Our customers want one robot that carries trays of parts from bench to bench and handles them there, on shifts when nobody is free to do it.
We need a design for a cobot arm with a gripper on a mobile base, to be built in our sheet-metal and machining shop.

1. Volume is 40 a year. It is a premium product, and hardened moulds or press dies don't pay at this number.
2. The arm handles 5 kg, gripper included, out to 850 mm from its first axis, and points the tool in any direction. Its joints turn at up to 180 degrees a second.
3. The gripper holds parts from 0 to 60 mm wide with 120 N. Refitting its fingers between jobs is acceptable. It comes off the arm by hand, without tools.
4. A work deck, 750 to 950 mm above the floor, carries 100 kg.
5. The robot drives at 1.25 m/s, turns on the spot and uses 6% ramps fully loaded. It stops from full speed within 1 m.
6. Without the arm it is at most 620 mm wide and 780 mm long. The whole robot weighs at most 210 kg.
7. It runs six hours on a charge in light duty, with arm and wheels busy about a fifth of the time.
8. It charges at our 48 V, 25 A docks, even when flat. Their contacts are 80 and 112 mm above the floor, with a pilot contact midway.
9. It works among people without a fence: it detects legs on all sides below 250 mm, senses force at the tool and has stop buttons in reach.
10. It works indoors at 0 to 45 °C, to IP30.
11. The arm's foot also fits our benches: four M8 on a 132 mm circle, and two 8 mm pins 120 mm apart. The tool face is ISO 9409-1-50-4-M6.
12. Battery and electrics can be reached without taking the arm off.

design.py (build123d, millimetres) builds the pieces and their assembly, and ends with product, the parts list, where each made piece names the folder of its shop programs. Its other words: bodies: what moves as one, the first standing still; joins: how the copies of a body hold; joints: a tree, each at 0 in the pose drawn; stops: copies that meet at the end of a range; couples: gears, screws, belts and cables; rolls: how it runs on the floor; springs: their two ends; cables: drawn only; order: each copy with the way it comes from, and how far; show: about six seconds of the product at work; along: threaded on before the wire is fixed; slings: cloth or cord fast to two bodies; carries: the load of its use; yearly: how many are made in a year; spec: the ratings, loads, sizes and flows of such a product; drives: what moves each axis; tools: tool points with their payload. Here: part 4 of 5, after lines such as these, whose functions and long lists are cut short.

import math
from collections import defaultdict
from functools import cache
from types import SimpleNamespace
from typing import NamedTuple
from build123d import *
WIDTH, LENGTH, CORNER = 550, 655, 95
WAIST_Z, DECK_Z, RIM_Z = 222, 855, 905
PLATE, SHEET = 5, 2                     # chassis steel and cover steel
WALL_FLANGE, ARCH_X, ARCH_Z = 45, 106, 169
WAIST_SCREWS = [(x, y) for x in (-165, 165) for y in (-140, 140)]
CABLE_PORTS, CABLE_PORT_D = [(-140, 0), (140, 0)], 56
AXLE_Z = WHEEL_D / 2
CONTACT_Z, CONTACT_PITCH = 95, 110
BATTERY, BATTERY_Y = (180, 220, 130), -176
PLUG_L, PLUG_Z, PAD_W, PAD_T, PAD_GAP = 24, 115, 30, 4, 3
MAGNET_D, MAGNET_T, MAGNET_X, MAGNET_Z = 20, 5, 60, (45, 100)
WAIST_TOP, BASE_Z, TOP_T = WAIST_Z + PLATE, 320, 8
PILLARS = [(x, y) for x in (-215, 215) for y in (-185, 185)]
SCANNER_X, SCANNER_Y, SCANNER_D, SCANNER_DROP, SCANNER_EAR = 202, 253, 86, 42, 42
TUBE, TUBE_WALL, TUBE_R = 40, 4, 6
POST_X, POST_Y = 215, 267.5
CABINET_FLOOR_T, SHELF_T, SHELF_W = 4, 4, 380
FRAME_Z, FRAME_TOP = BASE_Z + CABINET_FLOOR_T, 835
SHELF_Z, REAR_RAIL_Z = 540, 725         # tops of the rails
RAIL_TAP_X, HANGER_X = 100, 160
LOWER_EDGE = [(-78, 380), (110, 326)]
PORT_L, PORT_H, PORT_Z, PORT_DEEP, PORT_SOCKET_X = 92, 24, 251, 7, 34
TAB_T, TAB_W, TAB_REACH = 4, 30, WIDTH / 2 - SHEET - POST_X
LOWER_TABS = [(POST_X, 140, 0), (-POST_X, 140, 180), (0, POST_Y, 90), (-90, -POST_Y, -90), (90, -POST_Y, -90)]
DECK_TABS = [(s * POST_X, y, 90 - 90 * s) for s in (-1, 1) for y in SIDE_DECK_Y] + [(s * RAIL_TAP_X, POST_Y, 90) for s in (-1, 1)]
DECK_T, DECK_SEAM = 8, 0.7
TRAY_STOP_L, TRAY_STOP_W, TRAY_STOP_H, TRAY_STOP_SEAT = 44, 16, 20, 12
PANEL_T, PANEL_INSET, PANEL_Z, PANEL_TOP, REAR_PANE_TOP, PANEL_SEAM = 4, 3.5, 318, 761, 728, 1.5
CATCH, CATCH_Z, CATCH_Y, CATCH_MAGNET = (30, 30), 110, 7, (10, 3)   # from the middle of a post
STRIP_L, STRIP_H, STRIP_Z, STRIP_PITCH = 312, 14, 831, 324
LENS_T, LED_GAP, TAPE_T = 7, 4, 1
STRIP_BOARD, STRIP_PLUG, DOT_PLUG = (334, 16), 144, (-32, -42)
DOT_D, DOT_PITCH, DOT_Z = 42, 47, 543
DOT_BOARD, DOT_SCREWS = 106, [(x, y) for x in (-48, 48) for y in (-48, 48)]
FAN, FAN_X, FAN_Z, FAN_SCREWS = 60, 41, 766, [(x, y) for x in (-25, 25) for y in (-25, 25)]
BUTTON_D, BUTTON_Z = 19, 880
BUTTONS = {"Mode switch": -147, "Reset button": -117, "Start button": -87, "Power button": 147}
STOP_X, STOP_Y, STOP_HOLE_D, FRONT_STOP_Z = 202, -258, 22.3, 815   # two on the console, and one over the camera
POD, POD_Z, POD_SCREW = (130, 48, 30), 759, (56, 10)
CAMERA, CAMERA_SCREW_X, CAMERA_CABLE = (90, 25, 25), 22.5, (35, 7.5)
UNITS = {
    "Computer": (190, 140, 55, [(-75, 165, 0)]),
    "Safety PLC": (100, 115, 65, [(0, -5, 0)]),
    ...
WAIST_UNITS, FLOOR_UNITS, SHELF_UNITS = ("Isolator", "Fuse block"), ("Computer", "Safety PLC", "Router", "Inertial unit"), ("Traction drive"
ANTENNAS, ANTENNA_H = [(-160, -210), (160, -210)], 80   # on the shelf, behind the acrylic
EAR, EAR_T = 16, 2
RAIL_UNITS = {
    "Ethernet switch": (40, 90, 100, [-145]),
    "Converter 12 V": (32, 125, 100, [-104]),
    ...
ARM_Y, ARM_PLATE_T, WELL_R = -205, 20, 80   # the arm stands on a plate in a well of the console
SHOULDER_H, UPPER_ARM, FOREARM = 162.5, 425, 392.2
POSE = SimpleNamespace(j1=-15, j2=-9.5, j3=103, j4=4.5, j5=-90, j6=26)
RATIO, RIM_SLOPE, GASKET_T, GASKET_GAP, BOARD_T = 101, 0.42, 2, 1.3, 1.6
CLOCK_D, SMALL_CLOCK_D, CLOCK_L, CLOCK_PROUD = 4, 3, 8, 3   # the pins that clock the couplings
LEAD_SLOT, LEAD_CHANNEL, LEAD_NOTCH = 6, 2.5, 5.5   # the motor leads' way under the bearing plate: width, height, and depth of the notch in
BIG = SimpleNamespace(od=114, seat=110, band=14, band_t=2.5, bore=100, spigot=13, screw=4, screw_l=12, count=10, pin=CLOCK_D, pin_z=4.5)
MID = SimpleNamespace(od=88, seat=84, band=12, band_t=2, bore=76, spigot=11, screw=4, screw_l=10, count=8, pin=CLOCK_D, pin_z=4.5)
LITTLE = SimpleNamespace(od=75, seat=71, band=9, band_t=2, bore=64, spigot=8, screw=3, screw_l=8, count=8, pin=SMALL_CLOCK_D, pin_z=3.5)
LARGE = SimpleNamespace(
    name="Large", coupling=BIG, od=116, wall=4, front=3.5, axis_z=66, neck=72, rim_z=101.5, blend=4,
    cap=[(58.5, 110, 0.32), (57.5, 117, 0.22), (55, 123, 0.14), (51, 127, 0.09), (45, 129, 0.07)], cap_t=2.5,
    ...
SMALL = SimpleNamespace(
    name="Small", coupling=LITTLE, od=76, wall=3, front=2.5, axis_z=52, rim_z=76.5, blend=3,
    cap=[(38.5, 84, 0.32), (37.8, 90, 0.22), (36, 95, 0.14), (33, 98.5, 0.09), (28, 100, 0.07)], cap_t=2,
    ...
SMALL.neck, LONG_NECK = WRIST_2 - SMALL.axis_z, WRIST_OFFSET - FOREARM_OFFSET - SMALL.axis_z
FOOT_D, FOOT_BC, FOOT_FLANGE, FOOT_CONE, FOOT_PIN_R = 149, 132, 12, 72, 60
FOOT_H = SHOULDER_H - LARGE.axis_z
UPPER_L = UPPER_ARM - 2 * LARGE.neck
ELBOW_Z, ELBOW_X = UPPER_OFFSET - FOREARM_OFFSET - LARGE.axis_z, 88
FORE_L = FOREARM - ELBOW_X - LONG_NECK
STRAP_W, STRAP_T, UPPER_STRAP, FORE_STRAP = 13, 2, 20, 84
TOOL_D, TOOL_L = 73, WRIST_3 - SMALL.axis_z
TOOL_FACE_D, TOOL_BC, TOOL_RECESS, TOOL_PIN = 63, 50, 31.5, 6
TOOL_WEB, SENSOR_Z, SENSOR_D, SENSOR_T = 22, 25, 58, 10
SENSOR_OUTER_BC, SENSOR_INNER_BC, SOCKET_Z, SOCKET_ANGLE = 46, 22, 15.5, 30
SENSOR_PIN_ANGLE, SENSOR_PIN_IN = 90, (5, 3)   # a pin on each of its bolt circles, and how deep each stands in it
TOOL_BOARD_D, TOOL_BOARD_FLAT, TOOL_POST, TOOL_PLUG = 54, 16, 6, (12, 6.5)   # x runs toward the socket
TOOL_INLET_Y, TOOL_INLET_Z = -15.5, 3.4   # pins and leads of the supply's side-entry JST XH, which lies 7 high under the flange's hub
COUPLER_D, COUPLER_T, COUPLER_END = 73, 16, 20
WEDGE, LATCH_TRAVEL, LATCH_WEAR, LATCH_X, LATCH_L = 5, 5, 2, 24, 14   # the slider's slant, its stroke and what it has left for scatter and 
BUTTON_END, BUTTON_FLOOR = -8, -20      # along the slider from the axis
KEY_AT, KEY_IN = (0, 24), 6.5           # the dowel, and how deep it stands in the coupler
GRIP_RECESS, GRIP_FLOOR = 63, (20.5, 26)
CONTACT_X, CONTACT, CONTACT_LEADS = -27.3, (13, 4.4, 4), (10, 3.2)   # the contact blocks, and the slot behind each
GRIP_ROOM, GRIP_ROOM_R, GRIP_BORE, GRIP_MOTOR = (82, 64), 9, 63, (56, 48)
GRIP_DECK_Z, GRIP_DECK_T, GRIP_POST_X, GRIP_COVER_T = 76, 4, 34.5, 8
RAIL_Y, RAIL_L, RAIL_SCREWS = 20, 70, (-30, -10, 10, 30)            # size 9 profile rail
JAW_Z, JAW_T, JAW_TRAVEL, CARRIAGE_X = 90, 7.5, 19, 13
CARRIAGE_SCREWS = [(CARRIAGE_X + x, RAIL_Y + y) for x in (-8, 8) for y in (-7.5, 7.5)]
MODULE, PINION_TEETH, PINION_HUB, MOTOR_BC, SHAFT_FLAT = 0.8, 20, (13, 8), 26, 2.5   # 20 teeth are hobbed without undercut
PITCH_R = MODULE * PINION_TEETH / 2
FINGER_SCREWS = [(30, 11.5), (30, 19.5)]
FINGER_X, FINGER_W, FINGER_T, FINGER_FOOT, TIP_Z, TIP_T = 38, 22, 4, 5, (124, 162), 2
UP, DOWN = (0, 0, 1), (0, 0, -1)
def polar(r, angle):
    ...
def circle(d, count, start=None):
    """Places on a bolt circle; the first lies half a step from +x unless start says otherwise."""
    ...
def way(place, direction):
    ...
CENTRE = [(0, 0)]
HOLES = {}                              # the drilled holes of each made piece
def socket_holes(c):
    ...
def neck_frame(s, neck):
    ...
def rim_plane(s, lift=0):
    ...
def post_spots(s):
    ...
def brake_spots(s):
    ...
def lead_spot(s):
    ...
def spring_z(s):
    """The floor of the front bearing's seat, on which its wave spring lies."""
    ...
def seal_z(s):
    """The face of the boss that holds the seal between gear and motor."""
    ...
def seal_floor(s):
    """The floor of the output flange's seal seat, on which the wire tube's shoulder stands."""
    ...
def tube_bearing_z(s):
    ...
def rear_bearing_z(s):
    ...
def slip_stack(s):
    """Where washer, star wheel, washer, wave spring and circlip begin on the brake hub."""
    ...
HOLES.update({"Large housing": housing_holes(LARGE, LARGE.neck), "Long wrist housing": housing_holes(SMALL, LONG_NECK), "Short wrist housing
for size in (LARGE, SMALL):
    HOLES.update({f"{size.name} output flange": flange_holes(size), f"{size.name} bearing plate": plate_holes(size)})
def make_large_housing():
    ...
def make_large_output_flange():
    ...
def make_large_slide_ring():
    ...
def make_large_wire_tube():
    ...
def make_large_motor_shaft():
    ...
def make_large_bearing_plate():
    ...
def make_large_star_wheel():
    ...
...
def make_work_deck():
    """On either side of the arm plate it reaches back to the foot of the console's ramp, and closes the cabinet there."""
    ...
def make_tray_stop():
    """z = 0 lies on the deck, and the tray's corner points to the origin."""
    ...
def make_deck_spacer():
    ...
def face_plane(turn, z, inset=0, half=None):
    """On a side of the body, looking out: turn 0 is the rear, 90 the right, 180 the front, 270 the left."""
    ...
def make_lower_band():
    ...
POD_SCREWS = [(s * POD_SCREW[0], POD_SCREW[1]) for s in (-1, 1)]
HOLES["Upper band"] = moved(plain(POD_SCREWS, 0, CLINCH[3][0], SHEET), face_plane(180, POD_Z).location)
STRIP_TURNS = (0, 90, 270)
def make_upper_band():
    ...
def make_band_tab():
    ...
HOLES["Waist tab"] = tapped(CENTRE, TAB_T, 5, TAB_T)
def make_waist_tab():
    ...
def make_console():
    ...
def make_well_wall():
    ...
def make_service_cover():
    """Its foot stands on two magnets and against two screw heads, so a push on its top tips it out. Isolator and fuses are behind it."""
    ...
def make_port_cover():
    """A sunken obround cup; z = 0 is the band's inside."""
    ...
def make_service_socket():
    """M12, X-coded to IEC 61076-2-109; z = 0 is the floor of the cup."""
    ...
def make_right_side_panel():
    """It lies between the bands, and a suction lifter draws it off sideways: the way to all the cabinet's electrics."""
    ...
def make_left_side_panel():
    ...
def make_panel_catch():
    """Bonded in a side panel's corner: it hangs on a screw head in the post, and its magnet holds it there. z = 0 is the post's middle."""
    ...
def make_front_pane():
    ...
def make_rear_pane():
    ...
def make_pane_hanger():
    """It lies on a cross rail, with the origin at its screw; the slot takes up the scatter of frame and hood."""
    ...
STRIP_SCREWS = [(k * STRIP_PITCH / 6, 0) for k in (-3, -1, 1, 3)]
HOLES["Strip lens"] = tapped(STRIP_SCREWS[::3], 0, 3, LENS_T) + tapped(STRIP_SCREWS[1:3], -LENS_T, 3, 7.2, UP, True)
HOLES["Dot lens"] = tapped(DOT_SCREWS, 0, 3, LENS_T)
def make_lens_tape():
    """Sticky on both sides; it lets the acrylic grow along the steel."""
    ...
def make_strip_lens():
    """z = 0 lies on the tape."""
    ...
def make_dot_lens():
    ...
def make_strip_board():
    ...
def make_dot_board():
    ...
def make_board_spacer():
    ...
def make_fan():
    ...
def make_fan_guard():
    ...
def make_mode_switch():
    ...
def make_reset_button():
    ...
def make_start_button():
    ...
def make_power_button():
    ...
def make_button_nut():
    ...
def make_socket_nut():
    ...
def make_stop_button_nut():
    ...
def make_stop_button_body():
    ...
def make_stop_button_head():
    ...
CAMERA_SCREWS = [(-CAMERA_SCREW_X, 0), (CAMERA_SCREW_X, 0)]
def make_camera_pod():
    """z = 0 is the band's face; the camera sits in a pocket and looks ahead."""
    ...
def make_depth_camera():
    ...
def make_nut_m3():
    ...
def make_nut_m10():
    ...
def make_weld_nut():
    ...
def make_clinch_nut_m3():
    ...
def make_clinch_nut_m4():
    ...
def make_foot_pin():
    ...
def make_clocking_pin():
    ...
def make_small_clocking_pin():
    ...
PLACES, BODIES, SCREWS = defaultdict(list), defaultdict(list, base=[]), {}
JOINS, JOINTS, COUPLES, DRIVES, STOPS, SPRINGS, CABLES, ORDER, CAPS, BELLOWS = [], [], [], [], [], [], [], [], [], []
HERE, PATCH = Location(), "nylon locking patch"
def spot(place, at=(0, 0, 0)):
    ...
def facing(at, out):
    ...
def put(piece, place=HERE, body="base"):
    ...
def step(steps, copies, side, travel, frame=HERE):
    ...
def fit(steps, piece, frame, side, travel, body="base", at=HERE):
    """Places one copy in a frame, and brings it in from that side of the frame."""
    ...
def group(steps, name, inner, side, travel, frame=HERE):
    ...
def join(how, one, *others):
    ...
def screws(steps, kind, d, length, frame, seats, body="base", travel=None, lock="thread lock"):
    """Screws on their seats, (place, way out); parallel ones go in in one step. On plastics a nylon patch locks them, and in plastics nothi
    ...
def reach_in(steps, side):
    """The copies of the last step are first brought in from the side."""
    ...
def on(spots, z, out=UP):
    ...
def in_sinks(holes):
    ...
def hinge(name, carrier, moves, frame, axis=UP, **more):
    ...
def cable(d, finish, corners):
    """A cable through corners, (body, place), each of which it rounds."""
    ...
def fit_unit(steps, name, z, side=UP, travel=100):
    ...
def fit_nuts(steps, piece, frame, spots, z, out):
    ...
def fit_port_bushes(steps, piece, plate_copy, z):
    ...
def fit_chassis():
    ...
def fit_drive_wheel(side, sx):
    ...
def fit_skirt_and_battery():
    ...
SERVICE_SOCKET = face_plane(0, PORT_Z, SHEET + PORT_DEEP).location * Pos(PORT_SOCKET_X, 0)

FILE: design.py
def fit_upper_storey():
    waist = []
    magnets = [put("Cover magnet", Pos(x, y, WAIST_TOP - MAGNET_T)) for x, y in SERVICE_MAGNETS]
    floor = fit(waist, "Waist plate", HERE, UP, 50)
    join("glue", floor, *step(waist, magnets, UP, 10))
    fit_port_bushes(waist, "Waist bush", floor, WAIST_TOP)
    step(waist, [put("Pillar", Pos(x, y, WAIST_TOP)) for x, y in PILLARS], UP, 50)
    screws(waist, "Button", 10, 20, HERE, on(PILLARS, WAIST_Z, DOWN))
    for end, turn in zip(("rear", "front"), SCANNER_TURNS):
        drawer, place = [], turn * SCANNER_PLACE * Pos(0, 0, CARRIER_TOP)
        fit(drawer, "Scanner carrier", turn, UP, 20)
        fit(drawer, "Safety scanner", place, UP, 60)
        screws(drawer, "Button", 4, 6, place, on(SCANNER_EARS, EAR_T))
        group(waist, end + " scanner on its carrier", drawer, (1, 0, 0), 130, turn * DIAGONAL)
        screws(waist, "Button", 5, 10, turn * DIAGONAL, on(CARRIER_SCREWS, WAIST_Z, DOWN))
    for name in WAIST_UNITS:
        fit_unit(waist, name, WAIST_TOP)
    screws(waist, "Cap", 4, 5, HERE, on(SERVICE_STOPS, WAIST_TOP))
    hoop = []
    lower = fit(hoop, "Lower band", HERE, UP, 50)
    for x, y, turn in LOWER_TABS:
        join("weld", lower, fit(hoop, "Waist tab", Pos(x, y, WAIST_TOP) * Rot(0, 0, turn), (-1, 0, 0), 30))
    join("glue", lower, fit(hoop, "Port cover", face_plane(0, PORT_Z, SHEET).location, DOWN, 20))
    fit(hoop, "Service socket", SERVICE_SOCKET, UP, 30)
    fit(hoop, "Socket nut", SERVICE_SOCKET, DOWN, 20, at=Pos(0, 0, -6))
    group(waist, "lower band with tabs", hoop, UP, 120)
    screws(waist, "Button", 5, 10, HERE, on([tab[:2] for tab in LOWER_TABS], WAIST_Z, DOWN))
    group(ORDER, "waist", waist, UP, 100)
    screws(ORDER, "Cap", 8, 20, HERE, on(WAIST_SCREWS, WAIST_TOP))
    join("magnet", fit(ORDER, "Service cover", HERE, (-1, 0, 0), 50), *magnets)
    fit(ORDER, "Top plate", HERE, UP, 100)


def post_place(sx, sy):
    """In the middle of a post: z looks out to the side, and y to the nearer end."""
    return Plane((sx * POST_X, sy * POST_Y, (FRAME_Z + FRAME_TOP) / 2), x_dir=(0, 0, -sx * sy), z_dir=(sx, 0, 0)).location


def fit_cabinet():
    fit_port_bushes(ORDER, "Cabinet bush", fit(ORDER, "Cabinet floor", HERE, UP, 100), FRAME_Z)
    rail = fit(ORDER, "Mounting rail", DIN_PLACE, UP, 100)
    screws(ORDER, "Button", 4, 6, DIN_PLACE, on(DIN_SCREWS, 1))
    for name, y in ((name, y) for name, unit in RAIL_UNITS.items() for y in unit[3]):
        join("snap", fit(ORDER, name, DIN_PLACE * Pos(0, y), UP, 120), rail)
    for name in FLOOR_UNITS:
        fit_unit(ORDER, name, FRAME_Z)
    frame, along = [], Rot(0, 0, 90)
    posts = {(sx, sy): step(frame, put("Frame post", post_place(sx, sy)), UP, 50) for sx in (-1, 1) for sy in (-1, 1)}
    tops = []
    for sx in (-1, 1):
        for piece, z in (("Bottom side rail", FRAME_Z + HALF), ("Top side rail", FRAME_TOP - HALF)):
            join("weld", copy := fit(frame, piece, Pos(sx * POST_X, 0, z), (sx, 0, 0), 60, at=along), posts[sx, -1], posts[sx, 1])
        tops.append(copy)
    for sy, levels in ((-1, (FRAME_Z + TUBE, SHELF_Z, REAR_RAIL_Z, FRAME_TOP)), (1, (FRAME_Z + TUBE, SHELF_Z, FRAME_TOP))):
        for z in levels:
            join("weld", fit(frame, "Cross rail", Pos(0, sy * POST_Y, z - HALF) * Rot(0, 0, 90 + 90 * sy), (0, -1, 0), 60), posts[-1, sy], posts[1, sy])
    join("weld", fit(frame, "Cross rail", Pos(0, ARM_PLATE_Y[1], FRAME_TOP - HALF), UP, 60), *tops)
    group(ORDER, "cabinet frame", frame, UP, 120)
    for pair in (PILLARS[:2], PILLARS[2:]):
        screws(ORDER, "Cap", 10, 35, HERE, on(pair, FRAME_Z + TUBE_WALL), travel=95)
        reach_in(ORDER, (pair[0][0] / 2, 0, 0))
    shelf = fit(ORDER, "Shelf", HERE, (0, 1, 0), 600)
    screws(ORDER, "Button", 4, 8, HERE, on(SHELF_SCREWS, SHELF_Z + SHELF_T))
    fit_unit(ORDER, "Arm controller", SHELF_Z + SHELF_T, (1, 0, 0), 400)
    for name in SHELF_UNITS:
        fit_unit(ORDER, name, SHELF_Z + SHELF_T)
    for x, y in ANTENNAS:
        fit(ORDER, "Antenna", Pos(x, y, SHELF_Z + SHELF_T), UP, 30)
        fit(ORDER, "Socket nut", Pos(x, y, SHELF_Z - 4), DOWN, 20)
    fit_port_bushes(ORDER, "Cabinet bush", shelf, SHELF_Z + SHELF_T)
    fit(ORDER, "Arm plate", HERE, UP, 50)
    for row in (ARM_PLATE_BOLTS[:3], ARM_PLATE_BOLTS[3:]):
        screws(ORDER, "Cap", 8, 20, HERE, on(row, FRAME_TOP - TUBE_WALL, DOWN), travel=65)
        reach_in(ORDER, (row[0][0] / 2, 0, 0))


def fit_lamp(steps, lens, board, spots, place, wall):
    join("glue", wall, fit(steps, lens, place, DOWN, 15))
    step(steps, [put("Board spacer", place * Pos(x, y, -LENS_T - LED_GAP)) for x, y in spots], DOWN, 10, place)
    fit(steps, board, place, DOWN, 10, at=Pos(0, 0, -LENS_T - LED_GAP - BOARD_T))
    screws(steps, "Button", 3, 12, place, on(spots, -LENS_T - LED_GAP - BOARD_T, DOWN), lock=None)

def fit_covers():
    for piece, turn, rail_z in (("Front pane", 180, FRAME_TOP), ("Rear pane", 0, REAR_RAIL_Z)):
        hung, place, rail = [], face_plane(turn, 0, PANEL_INSET).location, Rot(0, 0, turn + 180) * Pos(0, POST_Y, rail_z)
        sheet, spots = fit(hung, piece, place, UP, 20), [(-HANGER_X, 0), (HANGER_X, 0)]
        join("glue", sheet, *step(hung, [put("Pane hanger", rail * Pos(x, y)) for x, y in spots], DOWN, 20, place))   # elastic adhesive
        if piece == "Rear pane":
            fit_lamp(hung, "Dot lens", "Dot board", DOT_SCREWS, place * Pos(0, DOT_Z, -PANEL_T), sheet)
        group(ORDER, piece.lower() + " with hangers", hung, UP, LOWER_EDGE[0][1] - PANEL_Z + 1)
        reach_in(ORDER, [120 * v for v in way(place, UP)])
        screws(ORDER, "Button", 4, 8, rail, on(spots, SHEET))
    hood, rear = [], face_plane(0, 0).location
    upper = fit(hood, "Upper band", HERE, UP, 50)
    console = fit(hood, "Console", HERE, UP, 60)
    join("weld", console, upper, fit(hood, "Well wall", HERE, UP, 60))   # TIG, ground flush
    for x, y, turn in DECK_TABS:
        tab = fit(hood, "Band tab", Pos(x, y, DECK_Z - DECK_T - TAB_T) * Rot(0, 0, turn), (-1, 0, 0), 30)
        join("weld", tab, upper, fit(hood, "Deck spacer", Pos(x, y, FRAME_TOP), DOWN, 30))
    join("press", upper, *fit_nuts(hood, "Clinch nut M3", face_plane(180, POD_Z).location, POD_SCREWS, -SHEET, DOWN))
    for place in (Pos(-STOP_X, STOP_Y, RIM_Z), Pos(STOP_X, STOP_Y, RIM_Z), face_plane(180, FRONT_STOP_Z).location):
        step(hood, [put("Stop button body", place), put("Stop button head", place)], UP, 50, place)
        fit(hood, "Stop button nut", place, DOWN, 45, at=Pos(0, 0, -SHEET - 4))
    for name, x in BUTTONS.items():
        fit(hood, name, rear * Pos(x, BUTTON_Z), UP, 40)
        hood.append({"put": [put("Button nut", rear * Pos(x, BUTTON_Z, -SHEET - 4) * Rot(0, 0, 30))], "path": [[0, 31.5, 0], [0, 0, -200]]})
    for turn in STRIP_TURNS:
        place = face_plane(turn, STRIP_Z, SHEET + TAPE_T).location
        join("glue", upper, tape := fit(hood, "Lens tape", place, DOWN, 10))
        fit_lamp(hood, "Strip lens", "Strip board", STRIP_SCREWS, place, tape)
    for x in (-FAN_X, FAN_X):
        place = rear * Pos(x, FAN_Z)
        fit(hood, "Fan", place, DOWN, 30, at=Pos(0, 0, -SHEET))
        fit(hood, "Fan guard", place, UP, 10)
        screws(hood, "Button", 4, 16, place, on(FAN_SCREWS, 3), lock=None)
    group(ORDER, "hood", hood, UP, 200)
    pod, front = [], face_plane(180, POD_Z).location
    fit(pod, "Camera pod", front, UP, 20)
    fit(pod, "Depth camera", front, UP, 35, at=Pos(0, 0, POD[2] - CAMERA[2]))
    screws(pod, "Button", 3, 6, front, on(CAMERA_SCREWS, 2, DOWN), lock=PATCH)
    group(ORDER, "camera in its pod", pod, UP, 40, front)
    screws(ORDER, "Button", 3, 8, front, on(POD_SCREWS, 4), lock=PATCH)
    fit(ORDER, "Work deck", HERE, UP, 80)
    screws(ORDER, "Countersunk", 4, 25, HERE, in_sinks(HOLES["Work deck"]))
    for place in TRAY_STOPS:
        fit(ORDER, "Tray stop", place, UP, 40)
        screws(ORDER, "Cap", 6, 20, place, on(TRAY_STOP_SCREWS, TRAY_STOP_SEAT))
    for side, sx in enumerate((-1, 1)):
        door, piece = [], ("Left side panel", "Right side panel")[side]
        panel = fit(door, piece, HERE, UP, 20)
        for end, sy in enumerate((-1, 1), 1):
            post = post_place(sx, sy)
            screws(ORDER, "Cap", 5, 8, post, on(CATCH_SCREWS, HALF))
            for x, _ in CATCH_SCREWS:
                catch = fit(door, "Panel catch", post, DOWN, 40, at=Pos(x, 0))
                pull = fit(door, "Catch magnet", post, DOWN, 10, at=Pos(x, -CATCH_Y, HALF))
                join("glue", catch, panel, pull)
                join("magnet", pull, f"Frame post-{2 * side + end}")
        group(ORDER, piece.lower() + " with catches", door, (sx, 0, 0), 120)


def fit_clocking_pin(steps, c, face, spigot, body):
    piece = "Small clocking pin" if c.pin == SMALL_CLOCK_D else "Clocking pin"
    join("press", spigot, fit(steps, piece, face * facing((c.bore / 2 + CLOCK_PROUD - CLOCK_L, 0, -c.pin_z), (1, 0, 0)), UP, 10, body))


def fit_bearing(steps, name, place, outer_body, inner_body, side, travel):
    return step(steps, [put(name + " outer ring", place, outer_body), put(name + " inner ring", place, inner_body)], side, travel, place)


def build_joint(name, s, housing_piece, frame, case, out, angle, turn):
    """The steps that build one joint. The housing is part of the body case, the flange of the body out, turned by turn."""
    steps, n, spin, star, output = [], s.name, name + " rotor", name + " star wheel", frame * Rot(0, 0, turn)
    up = lambda z: frame * Pos(0, 0, z)
    shell = fit(steps, housing_piece, frame, UP, 50, case)
    coil = fit(steps, f"{n} stator", frame, UP, 90, case)
    join("glue", shell, coil)
    fit(steps, f"{n} preload spring", up(spring_z(s)), UP, 90, case)   # the front bearing floats on it, and it presses the shaft toward the fixed one
    inner = []
    shaft = fit(inner, f"{n} motor shaft", frame, UP, 20, spin)
    magnets = fit(inner, f"{n} rotor", frame, DOWN, 75, spin)
    join("glue", shaft, magnets)
    front, rear = [fit_bearing(inner, f"{n} bearing", up(z), case, spin, side, 55) for z, side in ((s.web_z - s.bearing[2], DOWN), (rear_bearing_z(s), UP))]
    join("press", shaft, front[1], rear[1])
    group(steps, name + " shaft", inner, UP, 130, frame)
    join("glue", fit(steps, f"{n} bearing plate", frame, UP, 70, case), rear[0])   # retaining compound
    plate_top = s.shoulder_z + s.plate[1]
    step(steps, [put(f"{n} lower standoff", frame * Pos(x, y, plate_top), case) for x, y in post_spots(s)], UP, 60, frame)
    join("press", shell, fit(steps, f"{n} motor seal", up(seal_z(s) + s.seal_t) * Rot(180, 0, 0), UP, 45, case))
    gear = [put(f"{n} flexspline", frame, case), put(f"{n} cross roller outer ring", frame, case), put(f"{n} cross roller inner ring", output, out),
            put(f"{n} circular spline", output, out), put(f"{n} wave generator", frame, spin)]
    step(steps, gear, DOWN, 50, frame)
    join("press", shaft, gear[4])
    screws(steps, "Cap", s.screw, s.screw_l, frame, on(circle(s.gear_bc, s.gear_n), s.spline_z, DOWN), case)
    inner, (washer_z, star_z, second_z, wave_z, clip_z) = [], slip_stack(s)
    hub = fit(inner, f"{n} brake hub", frame, UP, 20, spin)
    washer = fit(inner, f"{n} friction washer", up(washer_z), UP, 20, spin)
    wheel = fit(inner, f"{n} star wheel", up(star_z), UP, 20, star)
    fit(inner, f"{n} friction washer", up(second_z), UP, 20, spin)
    fit(inner, f"{n} slip spring", up(wave_z), UP, 20, spin)
    join("snap", hub, fit(inner, f"{n} circlip", up(clip_z), UP, 20, spin))
    group(steps, name + " slip clutch", inner, UP, 60, frame)
    join("press", shaft, hub)
    inner = []
    flange = fit(inner, f"{n} output flange", output, UP, 20, out)
    fit_clocking_pin(inner, s.coupling, output, flange, out)
    join("press", flange, fit(inner, f"{n} nose seal", output, UP, 15, out, Pos(0, 0, seal_floor(s))))
    tube = fit(inner, f"{n} wire tube", output, UP, 20, out)
    join("glue", flange, tube)
    fit(inner, f"{n} slide ring", output, UP, 110, out)
    group(steps, name + " output", inner, DOWN, 110, frame)
    screws(steps, "Cap", s.screw, s.screw_l, output, on(circle(s.out_bc, s.out_n), s.web[0], DOWN), out)
    fit_bearing(steps, f"{n} tube bearing", up(tube_bearing_z(s)), spin, out, UP, 40)
    fit(steps, f"{n} brake solenoid", frame, UP, 60, case, Rot(0, 0, s.brake_angle))
    screws(steps, "Cap", 3, 5 if s is SMALL else 6, frame, on(brake_spots(s), plate_top + 1.5), case)
    join("glue", hub, fit(steps, f"{n} motor encoder ring", frame, UP, 60, spin))
    join("glue", tube, fit(steps, f"{n} output encoder ring", output, UP, 50, out))   # the board stores its zero, taken at the clocking pin
    fit(steps, f"{n} drive board", frame, UP, 50, case, Pos(0, 0, s.board_z))
    step(steps, [put(f"{n} upper standoff", frame * Pos(x, y, s.board_z + BOARD_T), case) for x, y in post_spots(s)], UP, 40, frame)
    join("glue", shell, fit(steps, f"{n} cap gasket", frame * rim_plane(s).location, UP, 70, case))
    fit(CAPS, f"{n} cap", frame, UP, 50, case)
    screws(CAPS, "Button", 3, 6 if s is SMALL else 8, frame, on(post_spots(s), s.board_z + BOARD_T + s.upper_post + 3), case, 35, PATCH)
    housing_moves = name in ("base joint", "shoulder")
    # the controller keeps the links from meeting each other and the cabinet within these two turns
    hinge(name, *((out, case) if housing_moves else (case, out)), up((s.spline_z + s.hat_z[0]) / 2), range=[-360 - angle, 360 - angle])
    hinge(spin, case, spin, up(sum(s.stator_z) / 2))
    # two faces at 0.2 slip at 2 N m (wrists 0.4): over the joint's peak, and under what the gear bears for a moment
    hinge(name + " brake slip", spin, star, up(star_z + s.star[2] / 2), holds_by=[washer, wheel])
    COUPLES.append({"follows": spin, "drive": name, "ratio": -RATIO if housing_moves else RATIO, "between": [gear[4], gear[0] if housing_moves else gear[3]], "unit": True})
    DRIVES.append({"joint": name, "by": [coil, magnets], "rated": 110 if s is LARGE else 14, "peak": 150 if s is LARGE else 28, "speed": 180, "brake": True})
    thick, channel_z, top = 0.7 * s.wire, s.shoulder_z + LEAD_CHANNEL / 2, s.board_z + BOARD_T
    for k, finish in enumerate(("yellow", "blue", "green"), -1):   # under the plate to its notch, and up the wall; a wrist's are drawn tight past its board and plugged from above
        lead, notch = [tuple(Vector(r, 1.1 * k * thick).rotate(Axis.Z, s.lead_angle))[:2] for r in (math.hypot(*lead_spot(s)), s.plate[0] / 2 - 0.2)]
        pin = (s.motor_plug[0] + k * s.motor_pins, s.motor_plug[1])
        rise = [(*notch, top + 8), (pin[0] + 6, pin[1] - 1 + 1.1 * k * thick, top + 13), (*pin, top + 13), (*pin, top)] if s.lead_flat else [(*notch, plate_top + 4), (*pin, plate_top + 4), (*pin, s.board_z)]
        cable(thick, finish + " plastic", [(case, spot(frame, p)) for p in ((*lead, s.stator_z[1]), (*lead, channel_z), (*notch, channel_z), *rise)])
    middle, low = sum(s.brake[:2]) / 2 + 1.5, plate_top + s.brake[3]
    for k, finish in ((-1, "red"), (1, "black")):   # to the plug at the low side of the rim, where a finger reaches under the board
        start, pin = polar(middle + k, s.brake_angle), (s.brake_plug[0], s.brake_plug[1] + k)
        cable(1, finish + " plastic", [(case, spot(frame, p)) for p in ((*start, low), (*start, low + 4), (*pin, low + 4), (*pin, s.board_z))])
    return steps


def fit_link(piece, place, body, *ends):
    """A tube with a clocking pin in each of its spigots, (coupling, place along it)."""
    link = []
    tube = fit(link, piece, place, UP, 40, body)
    for c, end in ends:
        fit_clocking_pin(link, c, place * end, tube, body)
    group(ORDER, piece.lower() + " with pins", link, UP, 40, place)
    return tube


def couple(c, face, body, band_piece):
    """Screws and band of the coupling whose socket ends at face."""
    screws(ORDER, "Countersunk", c.screw, c.screw_l, face, in_sinks(socket_holes(c)), body)
    ORDER.append({"put": [put(band_piece, face, body)], "in_place": "opened"})   # it waits on the neck, and is then drawn over the screws


def fit_arm():
    """From the foot outward; gives the joints' frames and the tool face."""
    foot = Pos(0, ARM_Y, DECK_Z)
    j1 = foot * Pos(0, 0, FOOT_H) * Rot(0, 0, 180 + POSE.j1)
    j2 = j1 * neck_frame(LARGE, LARGE.neck) * Rot(0, 0, 180 + POSE.j2)
    j3 = j2 * Pos(UPPER_ARM, 0) * Rot(0, 0, 180)
    fore = j3 * Rot(0, 0, 180 + POSE.j3)
    elbow = fore * Rot(180, 0, 0)
    j4 = elbow * Pos(FOREARM, 0, ELBOW_Z - SMALL.axis_z) * Rot(0, 0, 180)
    j5 = j4 * Rot(0, 0, 180 + POSE.j4) * neck_frame(SMALL, LONG_NECK).inverse()
    j6 = j5 * Rot(0, 0, POSE.j5) * neck_frame(SMALL, SMALL.neck).inverse()
    tool, upper_neck = j6 * Rot(0, 0, POSE.j6), j2 * neck_frame(LARGE, LARGE.neck)

    join("press", "Arm plate-1", *step(ORDER, [put("Foot pin", foot * Pos(x, y, -11)) for x, y in FOOT_PINS], UP, 80))
    fit(ORDER, "Foot", foot, UP, 80)
    screws(ORDER, "Cap", 8, 30, foot, on(FOOT_BOLTS, FOOT_FLANGE))
    group(ORDER, "base joint", build_joint("base joint", LARGE, "Large housing", j1, "turret", "base", POSE.j1, -180 - POSE.j1), UP, 40, j1)
    couple(BIG, foot * Pos(0, 0, FOOT_H), "base", "Large band")
    group(ORDER, "shoulder", build_joint("shoulder", LARGE, "Large housing", j2, "upper arm", "turret", POSE.j2, -180 - POSE.j2), UP, 40, j2)
    couple(BIG, j1 * neck_frame(LARGE, LARGE.neck), "turret", "Large band")
    upper_tube = fit_link("Upper arm tube", upper_neck, "upper arm", (BIG, HERE), (BIG, Pos(0, 0, UPPER_L) * Rot(180, 0, 0)))
    couple(BIG, upper_neck, "upper arm", "Large band")
    group(ORDER, "elbow", build_joint("elbow", LARGE, "Large housing", j3, "upper arm", "forearm", POSE.j3, 180 + POSE.j3), UP, 40, upper_neck)
    couple(BIG, j3 * neck_frame(LARGE, LARGE.neck), "upper arm", "Large band")
    fit(ORDER, "Elbow", elbow, UP, 40, "forearm")
    couple(BIG, fore, "forearm", "Large band")
    fore_tube = fit_link("Forearm tube", elbow * ELBOW_OUTLET, "forearm", (MID, HERE), (LITTLE, Pos(0, 0, FORE_L) * Rot(180, 0, 0)))
    couple(MID, elbow * ELBOW_OUTLET, "forearm", "Elbow band")
    group(ORDER, "wrist 1", build_joint("wrist 1", SMALL, "Long wrist housing", j4, "forearm", "wrist 1 link", POSE.j4, 180 + POSE.j4), (1, 0, 0), 30, elbow)
    couple(LITTLE, j4 * neck_frame(SMALL, LONG_NECK), "forearm", "Small band")
    group(ORDER, "wrist 2", build_joint("wrist 2", SMALL, "Long wrist housing", j5, "wrist 1 link", "wrist 2 link", POSE.j5, POSE.j5), DOWN, 30, j4)
    couple(LITTLE, j5 * neck_frame(SMALL, LONG_NECK), "wrist 1 link", "Small band")
    group(ORDER, "wrist 3", build_joint("wrist 3", SMALL, "Short wrist housing", j6, "wrist 2 link", "tool", POSE.j6, POSE.j6), DOWN, 30, j5)
    couple(LITTLE, j6 * neck_frame(SMALL, SMALL.neck), "wrist 2 link", "Small band")
    for piece, place, body, tube in (("Upper arm strap", upper_neck * Pos(0, 0, UPPER_STRAP), "upper arm", upper_tube), ("Forearm strap", elbow * ELBOW_OUTLET * Pos(0, 0, FORE_STRAP), "forearm", fore_tube)):
        ORDER.append({"put": [strap := put(piece, place, body)], "in_place": "wound"})
        join("tie", strap, tube)

    end = []
    flange = fit(end, "Tool flange", tool, UP, 20, "tool")
    join("press", flange, fit(end, "Clocking pin", tool, UP, 10, "tool", Pos(*INNER_PIN, SENSOR_PIN_IN[1] - TOOL_SEAM - 1 - CLOCK_L)))
    fit(end, "Force sensor", tool, UP, 20, "tool")
    screws(end, "Cap", 3, 16, tool, on(circle(SENSOR_INNER_BC, 6, 0), -SENSOR_Z), "tool")
    pinned = []   # the pin is pressed while the housing is still loose, with an anvil behind its web
    shell = fit(pinned, "Tool housing", tool, UP, 40, "tool")
    join("press", shell, fit(pinned, "Clocking pin", tool, DOWN, 15, "tool", Pos(*OUTER_PIN, -SENSOR_Z - SENSOR_PIN_IN[0])))
    group(end, "tool housing with pin", pinned, UP, 40, tool)
    socket = tool * Rot(0, 0, SOCKET_ANGLE)
    screws(end, "Cap", 3, 8, socket, on([p for p in circle(SENSOR_OUTER_BC, 6) if abs(p[0]) > 1], -TOOL_WEB), "tool")
    step(end, [put("Tool standoff", socket * Pos(x, y, -TOOL_WEB), "tool") for x, y in TOOL_POSTS], UP, 30, tool)
    fit(end, "Tool board", socket, UP, 30, "tool", Pos(0, 0, TOOL_BOARD_Z))
    screws(end, "Cap", 3, 5, socket, on(TOOL_POSTS, TOOL_BOARD_Z + BOARD_T), "tool")
    fit(end, "Tool socket", socket * facing((TOOL_D / 2, 0, -SOCKET_Z), (1, 0, 0)), UP, 12, "tool")
    group(ORDER, "tool end", end, DOWN, 30, tool)
    couple(LITTLE, tool, "tool", "Small band")
    ORDER.extend(CAPS)   # once the leads are plugged from board to board
    return SimpleNamespace(j1=j1, j2=j2, j3=j3, j4=j4, j5=j5, j6=j6, elbow=elbow, tool=tool, face=tool * Pos(0, 0, -TOOL_L) * Rot(180, 0, 0))


def fit_gripper(face):
    coupler, radial = [], face * BUTTON_PLACE
    ring_copy = fit(coupler, "Tool coupler", face, UP, 20, "tool")
    join("glue", ring_copy, fit(coupler, "Tool pin", face, DOWN, 15, "tool", Pos(0, -TOOL_BC / 2, -6)),
         fit(coupler, "Lead bush", face * facing(COUPLER_CABLE, (-1, 0, 0)), UP, 10, "tool"), fit(coupler, "Spring contacts", face, UP, 15, "tool"))
    join("press", ring_copy, fit(coupler, "Tool pin", face, UP, 15, "tool", Pos(*KEY_AT, COUPLER_END - KEY_IN)))
    spring = fit(coupler, "Latch spring", radial, UP, 60, "tool", Pos(0, 0, BUTTON_FLOOR))
    button_copy = fit(coupler, "Release button", radial, UP, 50, "release")
    latch = fit(coupler, "Latch pin", face, UP, 25, "tool", Pos(LATCH_X, 0, COUPLER_END - LATCH_L))
    join("press", ring_copy, latch)
    JOINTS.append({"name": "release", "type": "slide", "on": "tool", "moves": "release", "at": spot(radial, (0, 0, LATCH_X / 2)), "axis": way(radial, DOWN), "range": [0, LATCH_TRAVEL]})
    STOPS.extend({"joint": "release", "at": end, "between": [button_copy, other]} for end, other in ((0, "Draw stud-1"), (LATCH_TRAVEL, latch)))
    SPRINGS.append({"copy": spring, "from": ["tool", spot(radial, (0, 0, BUTTON_FLOOR))], "to": ["release", spot(radial, (0, 0, BUTTON_END))]})
    group(ORDER, "quick changer", coupler, UP, 20, face)
    screws(ORDER, "Cap", 6, 16, face, on(circle(TOOL_BC, 4), COUPLER_SCREW_Z), "tool", 60)
    hand, works, meshed = [], [], face * Rot(0, 0, 90 + 180 / PINION_TEETH)
    fit(works, "Gripper deck", face, UP, 20, "tool")
    motor = step(works, [put("Gripper motor", face, "tool"), put("Gripper motor shaft", meshed, "pinion")], DOWN, 30, face)
    screws(works, "Countersunk", 3, 8, face, in_sinks(HOLES["Gripper deck"]), "tool")
    pinion = fit(works, "Pinion", meshed, UP, 25, "pinion", Pos(0, 0, JAW_Z))
    join("glue", pinion, motor[1])   # retaining compound, besides the set screw
    fit(works, "Set screw", meshed * facing((SHAFT_FLAT + 4, 0, JAW_Z - PINION_HUB[1] / 2), (1, 0, 0)), UP, 8, "pinion")
    turn = math.degrees(JAW_TRAVEL / PITCH_R)
    hinge("gripper", "tool", "pinion", face * Pos(0, 0, GRIP_DECK_Z), range=[0, turn])
    # The driver takes 36 W at most, which leaves 1.1 N m (31 W) at 450 mm/s. The peak is for a moment at a standstill: a grip of 140 N takes 2.6 N m until the brake holds it.
    DRIVES.append({"joint": "gripper", "by": motor, "rated": 1.1, "peak": 4, "speed": round(math.degrees(225 / PITCH_R)), "brake": True})
    sides = [("first jaw", face), ("second jaw", face * Rot(0, 0, 180))]
    for name, side in sides:
        rail = side * Pos(0, RAIL_Y, GRIP_RAIL_Z)
        _, carriage = step(works, [put("Gripper rail", rail, "tool"), put("Gripper carriage", rail * Pos(CARRIAGE_X, 0), name)], UP, 25, face)
        for pair in (RAIL_SCREWS[:2], RAIL_SCREWS[2:]):
            screws(works, "Cap", 3, 6, rail, on([(x, 0) for x in pair], 3), "tool")
        works[-1]["aside"] = {carriage: [-28 * v for v in way(side, (1, 0, 0))]}   # slid along, to bare the other two holes
        jaw = fit(works, "Jaw", side, UP, 20, name)
        screws(works, "Cap", 3, 10, side, on(CARRIAGE_SCREWS, JAW_Z + JAW_T), name)
        JOINTS.append({"name": name, "type": "slide", "on": "tool", "moves": name, "at": spot(rail, (CARRIAGE_X, 0, 4)), "axis": way(side, (-1, 0, 0)), "range": [0, JAW_TRAVEL]})
        COUPLES.append({"follows": name, "drive": "gripper", "ratio": JAW_TRAVEL / turn, "between": [jaw, pinion]})
        STOPS.extend({"joint": name, "at": end, "between": [jaw, "Gripper body-1"]} for end in (0, JAW_TRAVEL))
    shell = fit(hand, "Gripper body", face, UP, 20, "tool")
    join("press", shell, fit(hand, "Draw stud", face, UP, 100, "tool"))
    group(hand, "gripper works", works, UP, 90, face)
    join("glue", shell, fit(hand, "Contact pads", face, DOWN, 15, "tool"))   # once the motor's lead is drawn through the floor and soldered to them
    step(hand, [put("Gripper standoff", face * Pos(x, y, GRIP_RAIL_Z), "tool") for x, y in GRIP_POSTS], UP, 40, face)
    cover = fit(hand, "Gripper cover", face, UP, 20, "tool")
    screws(hand, "Countersunk", 3, 12, face, in_sinks(HOLES["Gripper cover"]), "tool", lock=PATCH)
    for k, (name, side) in enumerate(sides, 1):
        for piece in ("Inner bellows", "Outer bellows"):
            join("glue", pleats := fit(hand, piece, side, UP, 15, "tool"), cover, f"Jaw-{k}")
            BELLOWS.append([pleats, "tool", name])
        finger = fit(hand, "Finger", side, UP, 20, name)
        screws(hand, "Cap", 4, 12, side, on(FINGER_SCREWS, FINGER_ROOT), name)
        join("glue", finger, fit(hand, "Finger tip", side, UP, 40, name, Pos(FINGER_X, 0)))
    group(ORDER, "gripper", hand, UP, 30, face)
    ORDER[-1]["aside"] = {button_copy: [LATCH_TRAVEL * v for v in way(radial, DOWN)]}

# Rails: 48 V from the battery, through the isolator with its 40 A main fuse and the power switch, to the fuse block.
#   The power button latches the power switch on; pressed again, it has the computer shut down and then drop the switch by its hold line.
#   48 V, 30 A through two safety contactors in series to each traction drive, and on to its motor, brake and encoder in one hybrid cable.
#     A precharge relay fills the drives before the contactors close, and the brake chopper takes what they give back when these are open.
#   48 V, 15 A to the arm controller; from there a power pair and an RS-485 pair run from board to board.
#   48 V, 25 A from the charging contacts through the isolator's second pole with its 32 A fuse and the charge contactor to the battery's side of the
#     power switch, so a flat or switched-off robot charges, and the open isolator cuts off battery and dock alike. The dock's pilot feeds the
#     contactor's coil with 24 V through the battery's charge-enable contact, which is closed unless the pack is full, too warm or faulty; off the dock
#     the contacts are dead. An auxiliary contact tells the PLC not to drive. A hand charger plugs into the battery, behind the hatch.
#     The battery's CAN and thermistor line goes to the computer, which shuts down in time to leave a reserve for freeing the brakes.
#   24 V, 2 A from the tool board to the force sensor, and through the tool socket and the quick changer to the gripper's driver (1.5 A), which is on the bus.
#   Each drive board feeds its own motor and brake solenoid, and reads both encoder rings with the heads on its underside.
#   24 V, 5 A for the safety PLC, and through it scanners, coils and buttons; also for the traction drives' logic, the Ethernet switch and the fans.
#   12 V, 10 A for router and computer, which feeds camera, inertial unit and lamps, and talks to the drives (CAN).
#   Ethernet joins computer, router, PLC, arm controller, both scanners and the service socket at the switch.
#   All three stop buttons and the scanners reach the PLC on two channels. It reads each wheel's encoder, works each drive's safe torque off
#     and brake, drops the contactors and opens the arm controller's safety inputs. On a safety stop it first has the drives ramp down, and watches that
#     they do (SS1 of IEC 61800-5-2). In the mode switch's third position it frees both wheel brakes with the torque off, so that the robot can be pushed.
#     It lets the drives turn the wheels only while the arm controller's safe output says that the arm is folded.
#   Down ramps the computer holds the drives to 0.7 m/s, and sets their stops to 0.4 m/s2.
def wire_base():
    lanes = {side: iter([(x + u, y + v) for u, v in circle(36, 12) + circle(17, 6) + CENTRE] * 2) for side, (x, y) in zip(("power", "signal"), CABLE_PORTS)}
    core, storey, cabinet, top = 150, 298, 470, 770   # heights at which the cables cross
    used = defaultdict(int)

    def socket(name, copy=0):
        used[name, copy] += 1
        x, y, turn = UNITS[name][3][copy]
        z, level = (WAIST_TOP, storey) if name in WAIST_UNITS else (FRAME_Z, cabinet) if name in FLOOR_UNITS else (SHELF_Z + SHELF_T, top)
        row, k = divmod(used[name, copy] - 1, 9)
        shift = (k + 1) // 2 * (-1) ** k * UNITS[name][0] / 13
        at = spot(Pos(x, y, z + UNITS[name][2]) * Rot(0, 0, turn), (shift, (-3.5, 3.5, 0)[row], 0))
        return [at, (*at[:2], level)]

    def terminal(name, x, y=0, copy=0):
        at = spot(DIN_PLACE, (x, RAIL_UNITS[name][3][copy] + y, RAIL_UNITS[name][2] * (0.7 if abs(x) > 22 else 1)))
        return [at, (*at[:2], cabinet)]

    def run(d, finish, start, end, port=None, body="base"):
        lane = next(lanes[port]) if port else None
        middle = [(*lane, start[-1][2]), (*lane, end[-1][2])] if port else []
        cable(d, finish + " plastic", [("base", p) for p in start + middle] + [(body if k == 0 else "base", p) for k, p in reversed(list(enumerate(end)))])

    computer, plc, router = lambda: socket("Computer"), lambda: socket("Safety PLC"), lambda: socket("Router")
    controller, isolator, fused = lambda: socket("Arm controller"), lambda: socket("Isolator"), lambda: socket("Fuse block")
    network = iter([terminal("Ethernet switch", x, y) for x in (-15, -5, 5, 15) for y in (-9, 9)])
    plug_y, over = BATTERY_Y - (BATTERY[1] + PLUG_L) / 2, (STRAP_Z + SHEET + ARCH_Z) / 2
    plug = lambda x: [(x, plug_y, BATTERY_Z + PLUG_Z), (x, plug_y, over), (x, -60, over)]
    pad = lambda x: [spot(end_plane(CONTACT_Z).location, (-x, 0, z)) for z in (-14, -54)] + [(x, 200, core)]
    run(5, "red", plug(-15), isolator(), "power")
    run(5, "black", plug(0), fused(), "power")
    run(3, "grey", plug(15), computer(), "signal")
    run(5, "red", isolator(), terminal("Power switch", 35, 10), "power")
    run(5, "red", fused(), terminal("Power switch", 35, -10), "power")
    run(3, "grey", computer(), terminal("Power switch", 10))
    run(5, "red", pad(-12), isolator(), "power")
    run(5, "red", isolator(), terminal("Charge contactor", 32, -8), "power")
    run(5, "red", terminal("Charge contactor", 32, 8), terminal("Power switch", 28, 10))
    run(5, "black", pad(12), fused(), "power")
    run(3, "grey", pad(0), plug(23))
    run(3, "grey", plug(-23), terminal("Charge contactor", -10), "signal")
    run(5, "red", fused(), terminal("Contactor", 32), "power")
    run(5, "red", terminal("Contactor", -32), terminal("Contactor", -32, copy=1))
    run(2.5, "red", terminal("Contactor", 32, -14), terminal("Precharge relay", 32))
    run(2.5, "red", terminal("Contactor", 27, 14, 1), terminal("Precharge relay", -32))
    run(5, "black", fused(), terminal("Converter 24 V", -50), "power")
    run(5, "black", fused(), terminal("Converter 12 V", -50), "power")
    run(7, "black", fused(), controller(), "power")
    for name in ("Charge contactor", "Precharge relay"):
        run(3, "grey", plc(), terminal(name, 10))
    for k, (side, sx, port) in enumerate((("left", -1, "power"), ("right", 1, "signal"))):
        drive = lambda: socket("Traction drive", k)
        run(5, "red", terminal("Contactor", 35, 6 * sx, 1), drive(), "power")
        run(4, "black", fused(), drive(), "power")
        run(3, "black", terminal("Converter 24 V", -10, 8 * sx), drive(), port)
        run(3, "grey", computer(), drive(), port)
        run(5, "yellow", plc(), drive(), port)
        run(8, "orange", drive(), [(sx * 70, 0, AXLE_Z + 30), (sx * 70, 0, 190)], port, side + " swing arm")
        run(3, "grey", plc(), terminal("Contactor", 10, copy=k))
        for y, finish, end in ((-5, "yellow", plc()), (5, "blue", next(network))):
            run(4, finish, end, [(sx * (SCANNER_X - x), sx * SCANNER_Y + y, z) for x, z in ((58, CARRIER_TOP + 14), (80, CARRIER_TOP + 14), (80, storey))], port)
        run(4, "yellow", plc(), [(sx * (STOP_X + 10), STOP_Y, RIM_Z - 28), (sx * 248, STOP_Y, RIM_Z - 28), (sx * 248, STOP_Y, top), (sx * 248, -210, top)], "signal")
        run(2.5, "black", terminal("Converter 24 V", 50, 8 * sx), [(sx * FAN_X, -LENGTH / 2 + SHEET + 25, FAN_Z), (sx * FAN_X, -240, FAN_Z)], "power")
        run(3, "black", router(), [(*ANTENNAS[k], SHELF_Z + SHELF_T - 12), (*ANTENNAS[k], cabinet)])
    run(5, "black", socket("Traction drive", 1), socket("Brake chopper"))
    run(4, "black", terminal("Converter 24 V", 10, 8), plc())
    run(3, "black", terminal("Converter 24 V", 10, -8), terminal("Ethernet switch", 35))
    run(4, "black", terminal("Converter 12 V", 50), computer())
    run(3, "black", terminal("Converter 12 V", 10), router())
    run(4, "blue", computer(), socket("Inertial unit"))
    for other in (computer(), plc(), router()):
        run(4, "blue", next(network), other)
    run(4, "blue", next(network), controller(), "signal")
    run(4, "blue", next(network), [spot(SERVICE_SOCKET, (0, 0, -16)), spot(SERVICE_SOCKET, (0, 0, -70))], "signal")
    run(4, "yellow", plc(), controller(), "signal")
    for name, x in BUTTONS.items():
        run(2.5, "grey", terminal("Power switch", -10) if name == "Power button" else plc(), [(x, -304, BUTTON_Z - 8), (x, -304, top), (x, -240, top)], "signal")
    behind = -LENS_T - LED_GAP - BOARD_T
    for pin, finish in ((1, "red"), (-1, "black")):
        for turn in STRIP_TURNS:
            board = face_plane(turn, STRIP_Z, SHEET + TAPE_T).location * Pos(STRIP_PLUG + pin, 0, behind)
            run(1.5, finish, computer(), [spot(board), spot(board, (0, 0, -14)), spot(board, (0, top - STRIP_Z, -14)), spot(board, (0, top - STRIP_Z, -80))], "signal")
        board = face_plane(0, DOT_Z, PANEL_INSET + PANEL_T).location * Pos(DOT_PLUG[0] + pin, DOT_PLUG[1], behind)
        run(1.5, finish, computer(), [spot(board, p) for p in ((0, 0, 0), (0, 0, -10), (0, -20, -10), (0, -20, -80))], "signal")
    camera = face_plane(180, POD_Z).location * Pos(*CAMERA_CABLE, POD[2] - CAMERA[2])
    run(4, "black", computer(), [spot(camera), spot(camera, (0, 0, -100))], "signal")
    run(4, "yellow", plc(), [(0, LENGTH / 2 - 28, FRONT_STOP_Z - 10), (0, LENGTH / 2 - 28, top), (0, 200, top)], "signal")   # front stop button
    return [controller() for _ in CORES]


def wire_arm(arm, feeds):
    def plug(s, end, x, k, bus):
        """From a board's inner (0) or outer (1) plug to x. Power leaves level; a wrist's bus has small upright plugs, which pass the wire tube too."""
        y, top = k * s.wire * 1.1, s.board_z + BOARD_T
        if bus and s.bus_plugs:
            return [(*s.bus_plugs[end], top), (*s.bus_plugs[end], top + 10), (x, y, top + 10)]
        return [((s.inner_plug, s.outer_plug)[end], y, top + s.plug_z), (x, y, top + s.plug_z)]

    def centre(s, frame, case, out, k):
        """From the board's inner plug down the wire tube."""
        return [(case, spot(frame, p)) for p in plug(s, 0, 0, k, finish == CORES[-1])] + [(out, spot(frame, (0, k * s.wire * 1.1, s.tube_hub[1] + 6)))]

    def neck(s, frame, case, k):
        """From the board's outer plug, past its flat, into the neck."""
        x = (s.way[2] + s.od / 2 - s.wall) / 2
        return [(case, spot(frame, p)) for p in (*plug(s, 1, x, k, finish == CORES[-1]), (x, k * s.wire * 1.1, s.axis_z))]

    in_tool = lambda *points: [("tool", spot(arm.tool * Rot(0, 0, SOCKET_ANGLE), p)) for p in points]
    (x, y), top, past = TOOL_PLUG, TOOL_BOARD_Z + BOARD_T, TOOL_BOARD_FLAT + 5
    arch = top + 8
    for k, (finish, feed) in enumerate(zip(CORES, feeds), -1):
        rise = centre(LARGE, arm.j1, "turret", "base", k)[::-1]
        cable(LARGE.wire, finish, [("base", p) for p in (*feed, (*rise[0][1][:2], feed[1][2]))] + rise)
        cable(LARGE.wire, finish, neck(LARGE, arm.j1, "turret", k) + centre(LARGE, arm.j2, "upper arm", "turret", -k)[::-1])
        cable(LARGE.wire, finish, neck(LARGE, arm.j2, "upper arm", k) + neck(LARGE, arm.j3, "upper arm", -k)[::-1])
        bend = [("forearm", spot(arm.elbow, p)) for p in ((0, -k * 2, 30), (40, -k * 2, ELBOW_Z), (FOREARM - 120, -k * 2, ELBOW_Z))]
        cable(SMALL.wire, finish, centre(LARGE, arm.j3, "upper arm", "forearm", -k) + bend + neck(SMALL, arm.j4, "forearm", k)[::-1])
        cable(SMALL.wire, finish, centre(SMALL, arm.j4, "forearm", "wrist 1 link", k) + neck(SMALL, arm.j5, "wrist 1 link", -k)[::-1])
        cable(SMALL.wire, finish, centre(SMALL, arm.j5, "wrist 1 link", "wrist 2 link", k) + neck(SMALL, arm.j6, "wrist 2 link", k)[::-1])
        cable(SMALL.wire, finish, centre(SMALL, arm.j6, "wrist 2 link", "tool", k) + in_tool((-k * 2, 0, top + TOOL_INLET_Z), (-k * 2.5, TOOL_INLET_Y, top + TOOL_INLET_Z)))
        cable(1.2, finish, in_tool((x, y + k * 2, top), (x, y + k * 2, arch), (past, k * 1.4, arch), (past, k * 1.4, -SOCKET_Z), (TOOL_D / 2 - 8, k * 1.4, -SOCKET_Z)))
    under = TOOL_BOARD_Z - 3.5
    cable(1.2, "grey plastic", in_tool((x, -y, top), (x, -y, arch), (past, -5, arch), (past, -5, under), (6, 0, under), (6, 0, -SENSOR_Z)))
    loop = [(TOOL_D / 2 + 7, SOCKET_ANGLE, -SOCKET_Z), (66, SOCKET_ANGLE, -SOCKET_Z - 1), (62, -12, -24), (52, -55, -32), (56, -100, -44), (72, -140, -55), (72, -180, -TOOL_L - COUPLER_CABLE[2])]
    cable(4, "black rubber", [("tool", spot(arm.tool, (*polar(r, a), z))) for r, a, z in loop] + [("tool", spot(arm.face, (CONTACT_X, 0, COUPLER_CABLE[2])))])
    for ends in ((COUPLER_CABLE[2], COUPLER_END - CONTACT[2]), (GRIP_FLOOR[0] + CONTACT[2], GRIP_DECK_Z - GRIP_MOTOR[1])):   # its cores to the spring pins, and the pads' to the motor
        cable(1, "black plastic", [("tool", spot(arm.face, (CONTACT_X + 0.5, 0, z))) for z in ends])


CORES = ("red plastic", "black plastic", "white plastic")   # 48 V, 0 V, bus pair
WHEELS = fit_chassis() + fit_drive_wheel("left", -1) + fit_drive_wheel("right", 1)
fit_skirt_and_battery()
fit_upper_storey()
fit_cabinet()
fit_covers()
ARM = fit_arm()
fit_gripper(ARM.face)
wire_arm(ARM, wire_base())

if __name__ == "__main__":
    def copies(piece, shape):
        return [place * shape for place in PLACES[piece]]

    assembly = Compound(children=[
        *copies("Chassis tub", make_chassis_tub()),  # Chassis tub
        *copies("Castor bracket", make_castor_bracket()),  # Castor bracket
        *copies("Skirt bracket", make_skirt_bracket()),  # Skirt bracket
        *copies("Skirt stay", make_skirt_stay()),  # Skirt stay
        *copies("Spring ledge", make_spring_ledge()),  # Spring ledge
        *copies("Cross wall", make_cross_wall()),  # Cross wall
        *copies("Weld nut", make_weld_nut()),  # Weld nut
        *copies("Castor plate", make_castor_plate()),  # Castor plate
        *copies("Castor fork", make_castor_fork()),  # Castor fork
        *copies("Castor wheel", make_castor_wheel()),  # Castor wheel
        *copies("Pivot shaft", make_pivot_shaft()),  # Pivot shaft
        *copies("Left swing arm", make_left_swing_arm()),  # Left swing arm
        *copies("Pivot bush", make_pivot_bush()),  # Pivot bush
        *copies("Traction motor", make_traction_motor()),  # Traction motor
        *copies("Traction output", make_traction_output()),  # Traction output
        *copies("Wheel hub", make_wheel_hub()),  # Wheel hub
        *copies("Tyre", make_tyre()),  # Tyre
        *copies("Castor pad", make_castor_pad()),  # Castor pad
        *copies("Nut M10", make_nut_m10()),  # Nut M10
        *copies("Pivot washer", make_pivot_washer()),  # Pivot washer
        *copies("Wheel spring", make_wheel_spring()),  # Wheel spring
        *copies("Spring cap", make_spring_cap()),  # Spring cap
        *copies("Right swing arm", make_right_swing_arm()),  # Right swing arm
        *copies("Battery tray", make_battery_tray()),  # Battery tray
        *copies("Cover magnet", make_cover_magnet()),  # Cover magnet
        *copies("Battery", make_battery()),  # Battery
        *copies("Battery strap", make_battery_strap()),  # Battery strap
        *copies("Battery pad", make_battery_pad()),  # Battery pad
        *copies("Hatch buffer", make_hatch_buffer()),  # Hatch buffer
        *copies("Front panel", make_front_panel()),  # Front panel
        *copies("Clinch nut M4", make_clinch_nut_m4()),  # Clinch nut M4
        *copies("Charging contacts", make_charging_contacts()),  # Charging contacts
        *copies("Skirt standoff", make_skirt_standoff()),  # Skirt standoff
        *copies("Skirt", make_skirt()),  # Skirt
        *copies("Badge", make_badge()),  # Badge
        *copies("Nut M3", make_nut_m3()),  # Nut M3
        *copies("Battery hatch", make_battery_hatch()),  # Battery hatch
        *copies("Waist plate", make_waist_plate()),  # Waist plate
        *copies("Waist bush", make_waist_bush()),  # Waist bush
        *copies("Pillar", make_pillar()),  # Pillar
        *copies("Scanner carrier", make_scanner_carrier()),  # Scanner carrier
        *copies("Safety scanner", make_safety_scanner()),  # Safety scanner
        *copies("Isolator", make_isolator()),  # Isolator
        *copies("Fuse block", make_fuse_block()),  # Fuse block
        *copies("Lower band", make_lower_band()),  # Lower band
        *copies("Waist tab", make_waist_tab()),  # Waist tab
        *copies("Band tab", make_band_tab()),  # Band tab
        *copies("Port cover", make_port_cover()),  # Port cover
        *copies("Service socket", make_service_socket()),  # Service socket
        *copies("Socket nut", make_socket_nut()),  # Socket nut
        *copies("Service cover", make_service_cover()),  # Service cover
        *copies("Top plate", make_top_plate()),  # Top plate
        *copies("Cabinet floor", make_cabinet_floor()),  # Cabinet floor
        *copies("Cabinet bush", make_cabinet_bush()),  # Cabinet bush
        *copies("Mounting rail", make_mounting_rail()),  # Mounting rail
        *copies("Ethernet switch", make_ethernet_switch()),  # Ethernet switch
        *copies("Converter 12 V", make_converter_12_v()),  # Converter 12 V
        *copies("Converter 24 V", make_converter_24_v()),  # Converter 24 V
        *copies("Precharge relay", make_precharge_relay()),  # Precharge relay
        *copies("Contactor", make_contactor()),  # Contactor
        *copies("Charge contactor", make_charge_contactor()),  # Charge contactor
        *copies("Power switch", make_power_switch()),  # Power switch
        *copies("Computer", make_computer()),  # Computer
        *copies("Safety PLC", make_safety_plc()),  # Safety PLC
        *copies("Router", make_router()),  # Router
        *copies("Inertial unit", make_inertial_unit()),  # Inertial unit
        *copies("Frame post", make_frame_post()),  # Frame post
        *copies("Bottom side rail", make_bottom_side_rail()),  # Bottom side rail
        *copies("Top side rail", make_top_side_rail()),  # Top side rail
        *copies("Cross rail", make_cross_rail()),  # Cross rail
        *copies("Shelf", make_shelf()),  # Shelf
        *copies("Arm controller", make_arm_controller()),  # Arm controller
        *copies("Traction drive", make_traction_drive()),  # Traction drive
        *copies("Brake chopper", make_brake_chopper()),  # Brake chopper
        *copies("Antenna", make_antenna()),  # Antenna
        *copies("Arm plate", make_arm_plate()),  # Arm plate
        *copies("Front pane", make_front_pane()),  # Front pane
        *copies("Pane hanger", make_pane_hanger()),  # Pane hanger
        *copies("Rear pane", make_rear_pane()),  # Rear pane
        *copies("Dot lens", make_dot_lens()),  # Dot lens
        *copies("Board spacer", make_board_spacer()),  # Board spacer
        *copies("Dot board", make_dot_board()),  # Dot board
        *copies("Upper band", make_upper_band()),  # Upper band
        *copies("Console", make_console()),  # Console
        *copies("Well wall", make_well_wall()),  # Well wall
        *copies("Deck spacer", make_deck_spacer()),  # Deck spacer
        *copies("Clinch nut M3", make_clinch_nut_m3()),  # Clinch nut M3
        *copies("Stop button body", make_stop_button_body()),  # Stop button body
        *copies("Stop button head", make_stop_button_head()),  # Stop button head
        *copies("Stop button nut", make_stop_button_nut()),  # Stop button nut
        *copies("Mode switch", make_mode_switch()),  # Mode switch
        *copies("Button nut", make_button_nut()),  # Button nut
        *copies("Reset button", make_reset_button()),  # Reset button
        *copies("Start button", make_start_button()),  # Start button
        *copies("Power button", make_power_button()),  # Power button
        *copies("Lens tape", make_lens_tape()),  # Lens tape
        *copies("Strip lens", make_strip_lens()),  # Strip lens
        *copies("Strip board", make_strip_board()),  # Strip board
        *copies("Fan", make_fan()),  # Fan
        *copies("Fan guard", make_fan_guard()),  # Fan guard
        *copies("Camera pod", make_camera_pod()),  # Camera pod
        *copies("Depth camera", make_depth_camera()),  # Depth camera
        *copies("Work deck", make_work_deck()),  # Work deck
        *copies("Tray stop", make_tray_stop()),  # Tray stop
        *copies("Left side panel", make_left_side_panel()),  # Left side panel
        *copies("Panel catch", make_panel_catch()),  # Panel catch
        *copies("Catch magnet", make_catch_magnet()),  # Catch magnet
        *copies("Right side panel", make_right_side_panel()),  # Right side panel
        *copies("Foot pin", make_foot_pin()),  # Foot pin
        *copies("Foot", make_foot()),  # Foot
        *copies("Large housing", make_large_housing()),  # Large housing
        *copies("Large stator", make_large_stator()),  # Large stator
        *copies("Large motor shaft", make_large_motor_shaft()),  # Large motor shaft
        *copies("Large rotor", make_large_rotor()),  # Large rotor
        *copies("Large bearing outer ring", make_large_bearing_outer_ring()),  # Large bearing outer ring
        *copies("Large bearing inner ring", make_large_bearing_inner_ring()),  # Large bearing inner ring
        *copies("Large preload spring", make_large_preload_spring()),  # Large preload spring
        *copies("Large bearing plate", make_large_bearing_plate()),  # Large bearing plate
        *copies("Large lower standoff", make_large_lower_standoff()),  # Large lower standoff
        *copies("Large motor seal", make_large_motor_seal()),  # Large motor seal
        *copies("Large flexspline", make_large_flexspline()),  # Large flexspline
        *copies("Large cross roller outer ring", make_large_cross_roller_outer_ring()),  # Large cross roller outer ring
        *copies("Large cross roller inner ring", make_large_cross_roller_inner_ring()),  # Large cross roller inner ring
        *copies("Large circular spline", make_large_circular_spline()),  # Large circular spline
        *copies("Large wave generator", make_large_wave_generator()),  # Large wave generator
        *copies("Large brake hub", make_large_brake_hub()),  # Large brake hub
        *copies("Large friction washer", make_large_friction_washer()),  # Large friction washer
        *copies("Large star wheel", make_large_star_wheel()),  # Large star wheel
        *copies("Large slip spring", make_large_slip_spring()),  # Large slip spring
        *copies("Large circlip", make_large_circlip()),  # Large circlip
        *copies("Large output flange", make_large_output_flange()),  # Large output flange
        *copies("Clocking pin", make_clocking_pin()),  # Clocking pin
        *copies("Small clocking pin", make_small_clocking_pin()),  # Small clocking pin
        *copies("Large nose seal", make_large_nose_seal()),  # Large nose seal
        *copies("Large wire tube", make_large_wire_tube()),  # Large wire tube
        *copies("Large slide ring", make_large_slide_ring()),  # Large slide ring
        *copies("Large tube bearing outer ring", make_large_tube_bearing_outer_ring()),  # Large tube bearing outer ring
        *copies("Large tube bearing inner ring", make_large_tube_bearing_inner_ring()),  # Large tube bearing inner ring
        *copies("Large brake solenoid", make_large_brake_solenoid()),  # Large brake solenoid
        *copies("Large motor encoder ring", make_large_motor_encoder_ring()),  # Large motor encoder ring
        *copies("Large output encoder ring", make_large_output_encoder_ring()),  # Large output encoder ring
        *copies("Large drive board", make_large_drive_board()),  # Large drive board
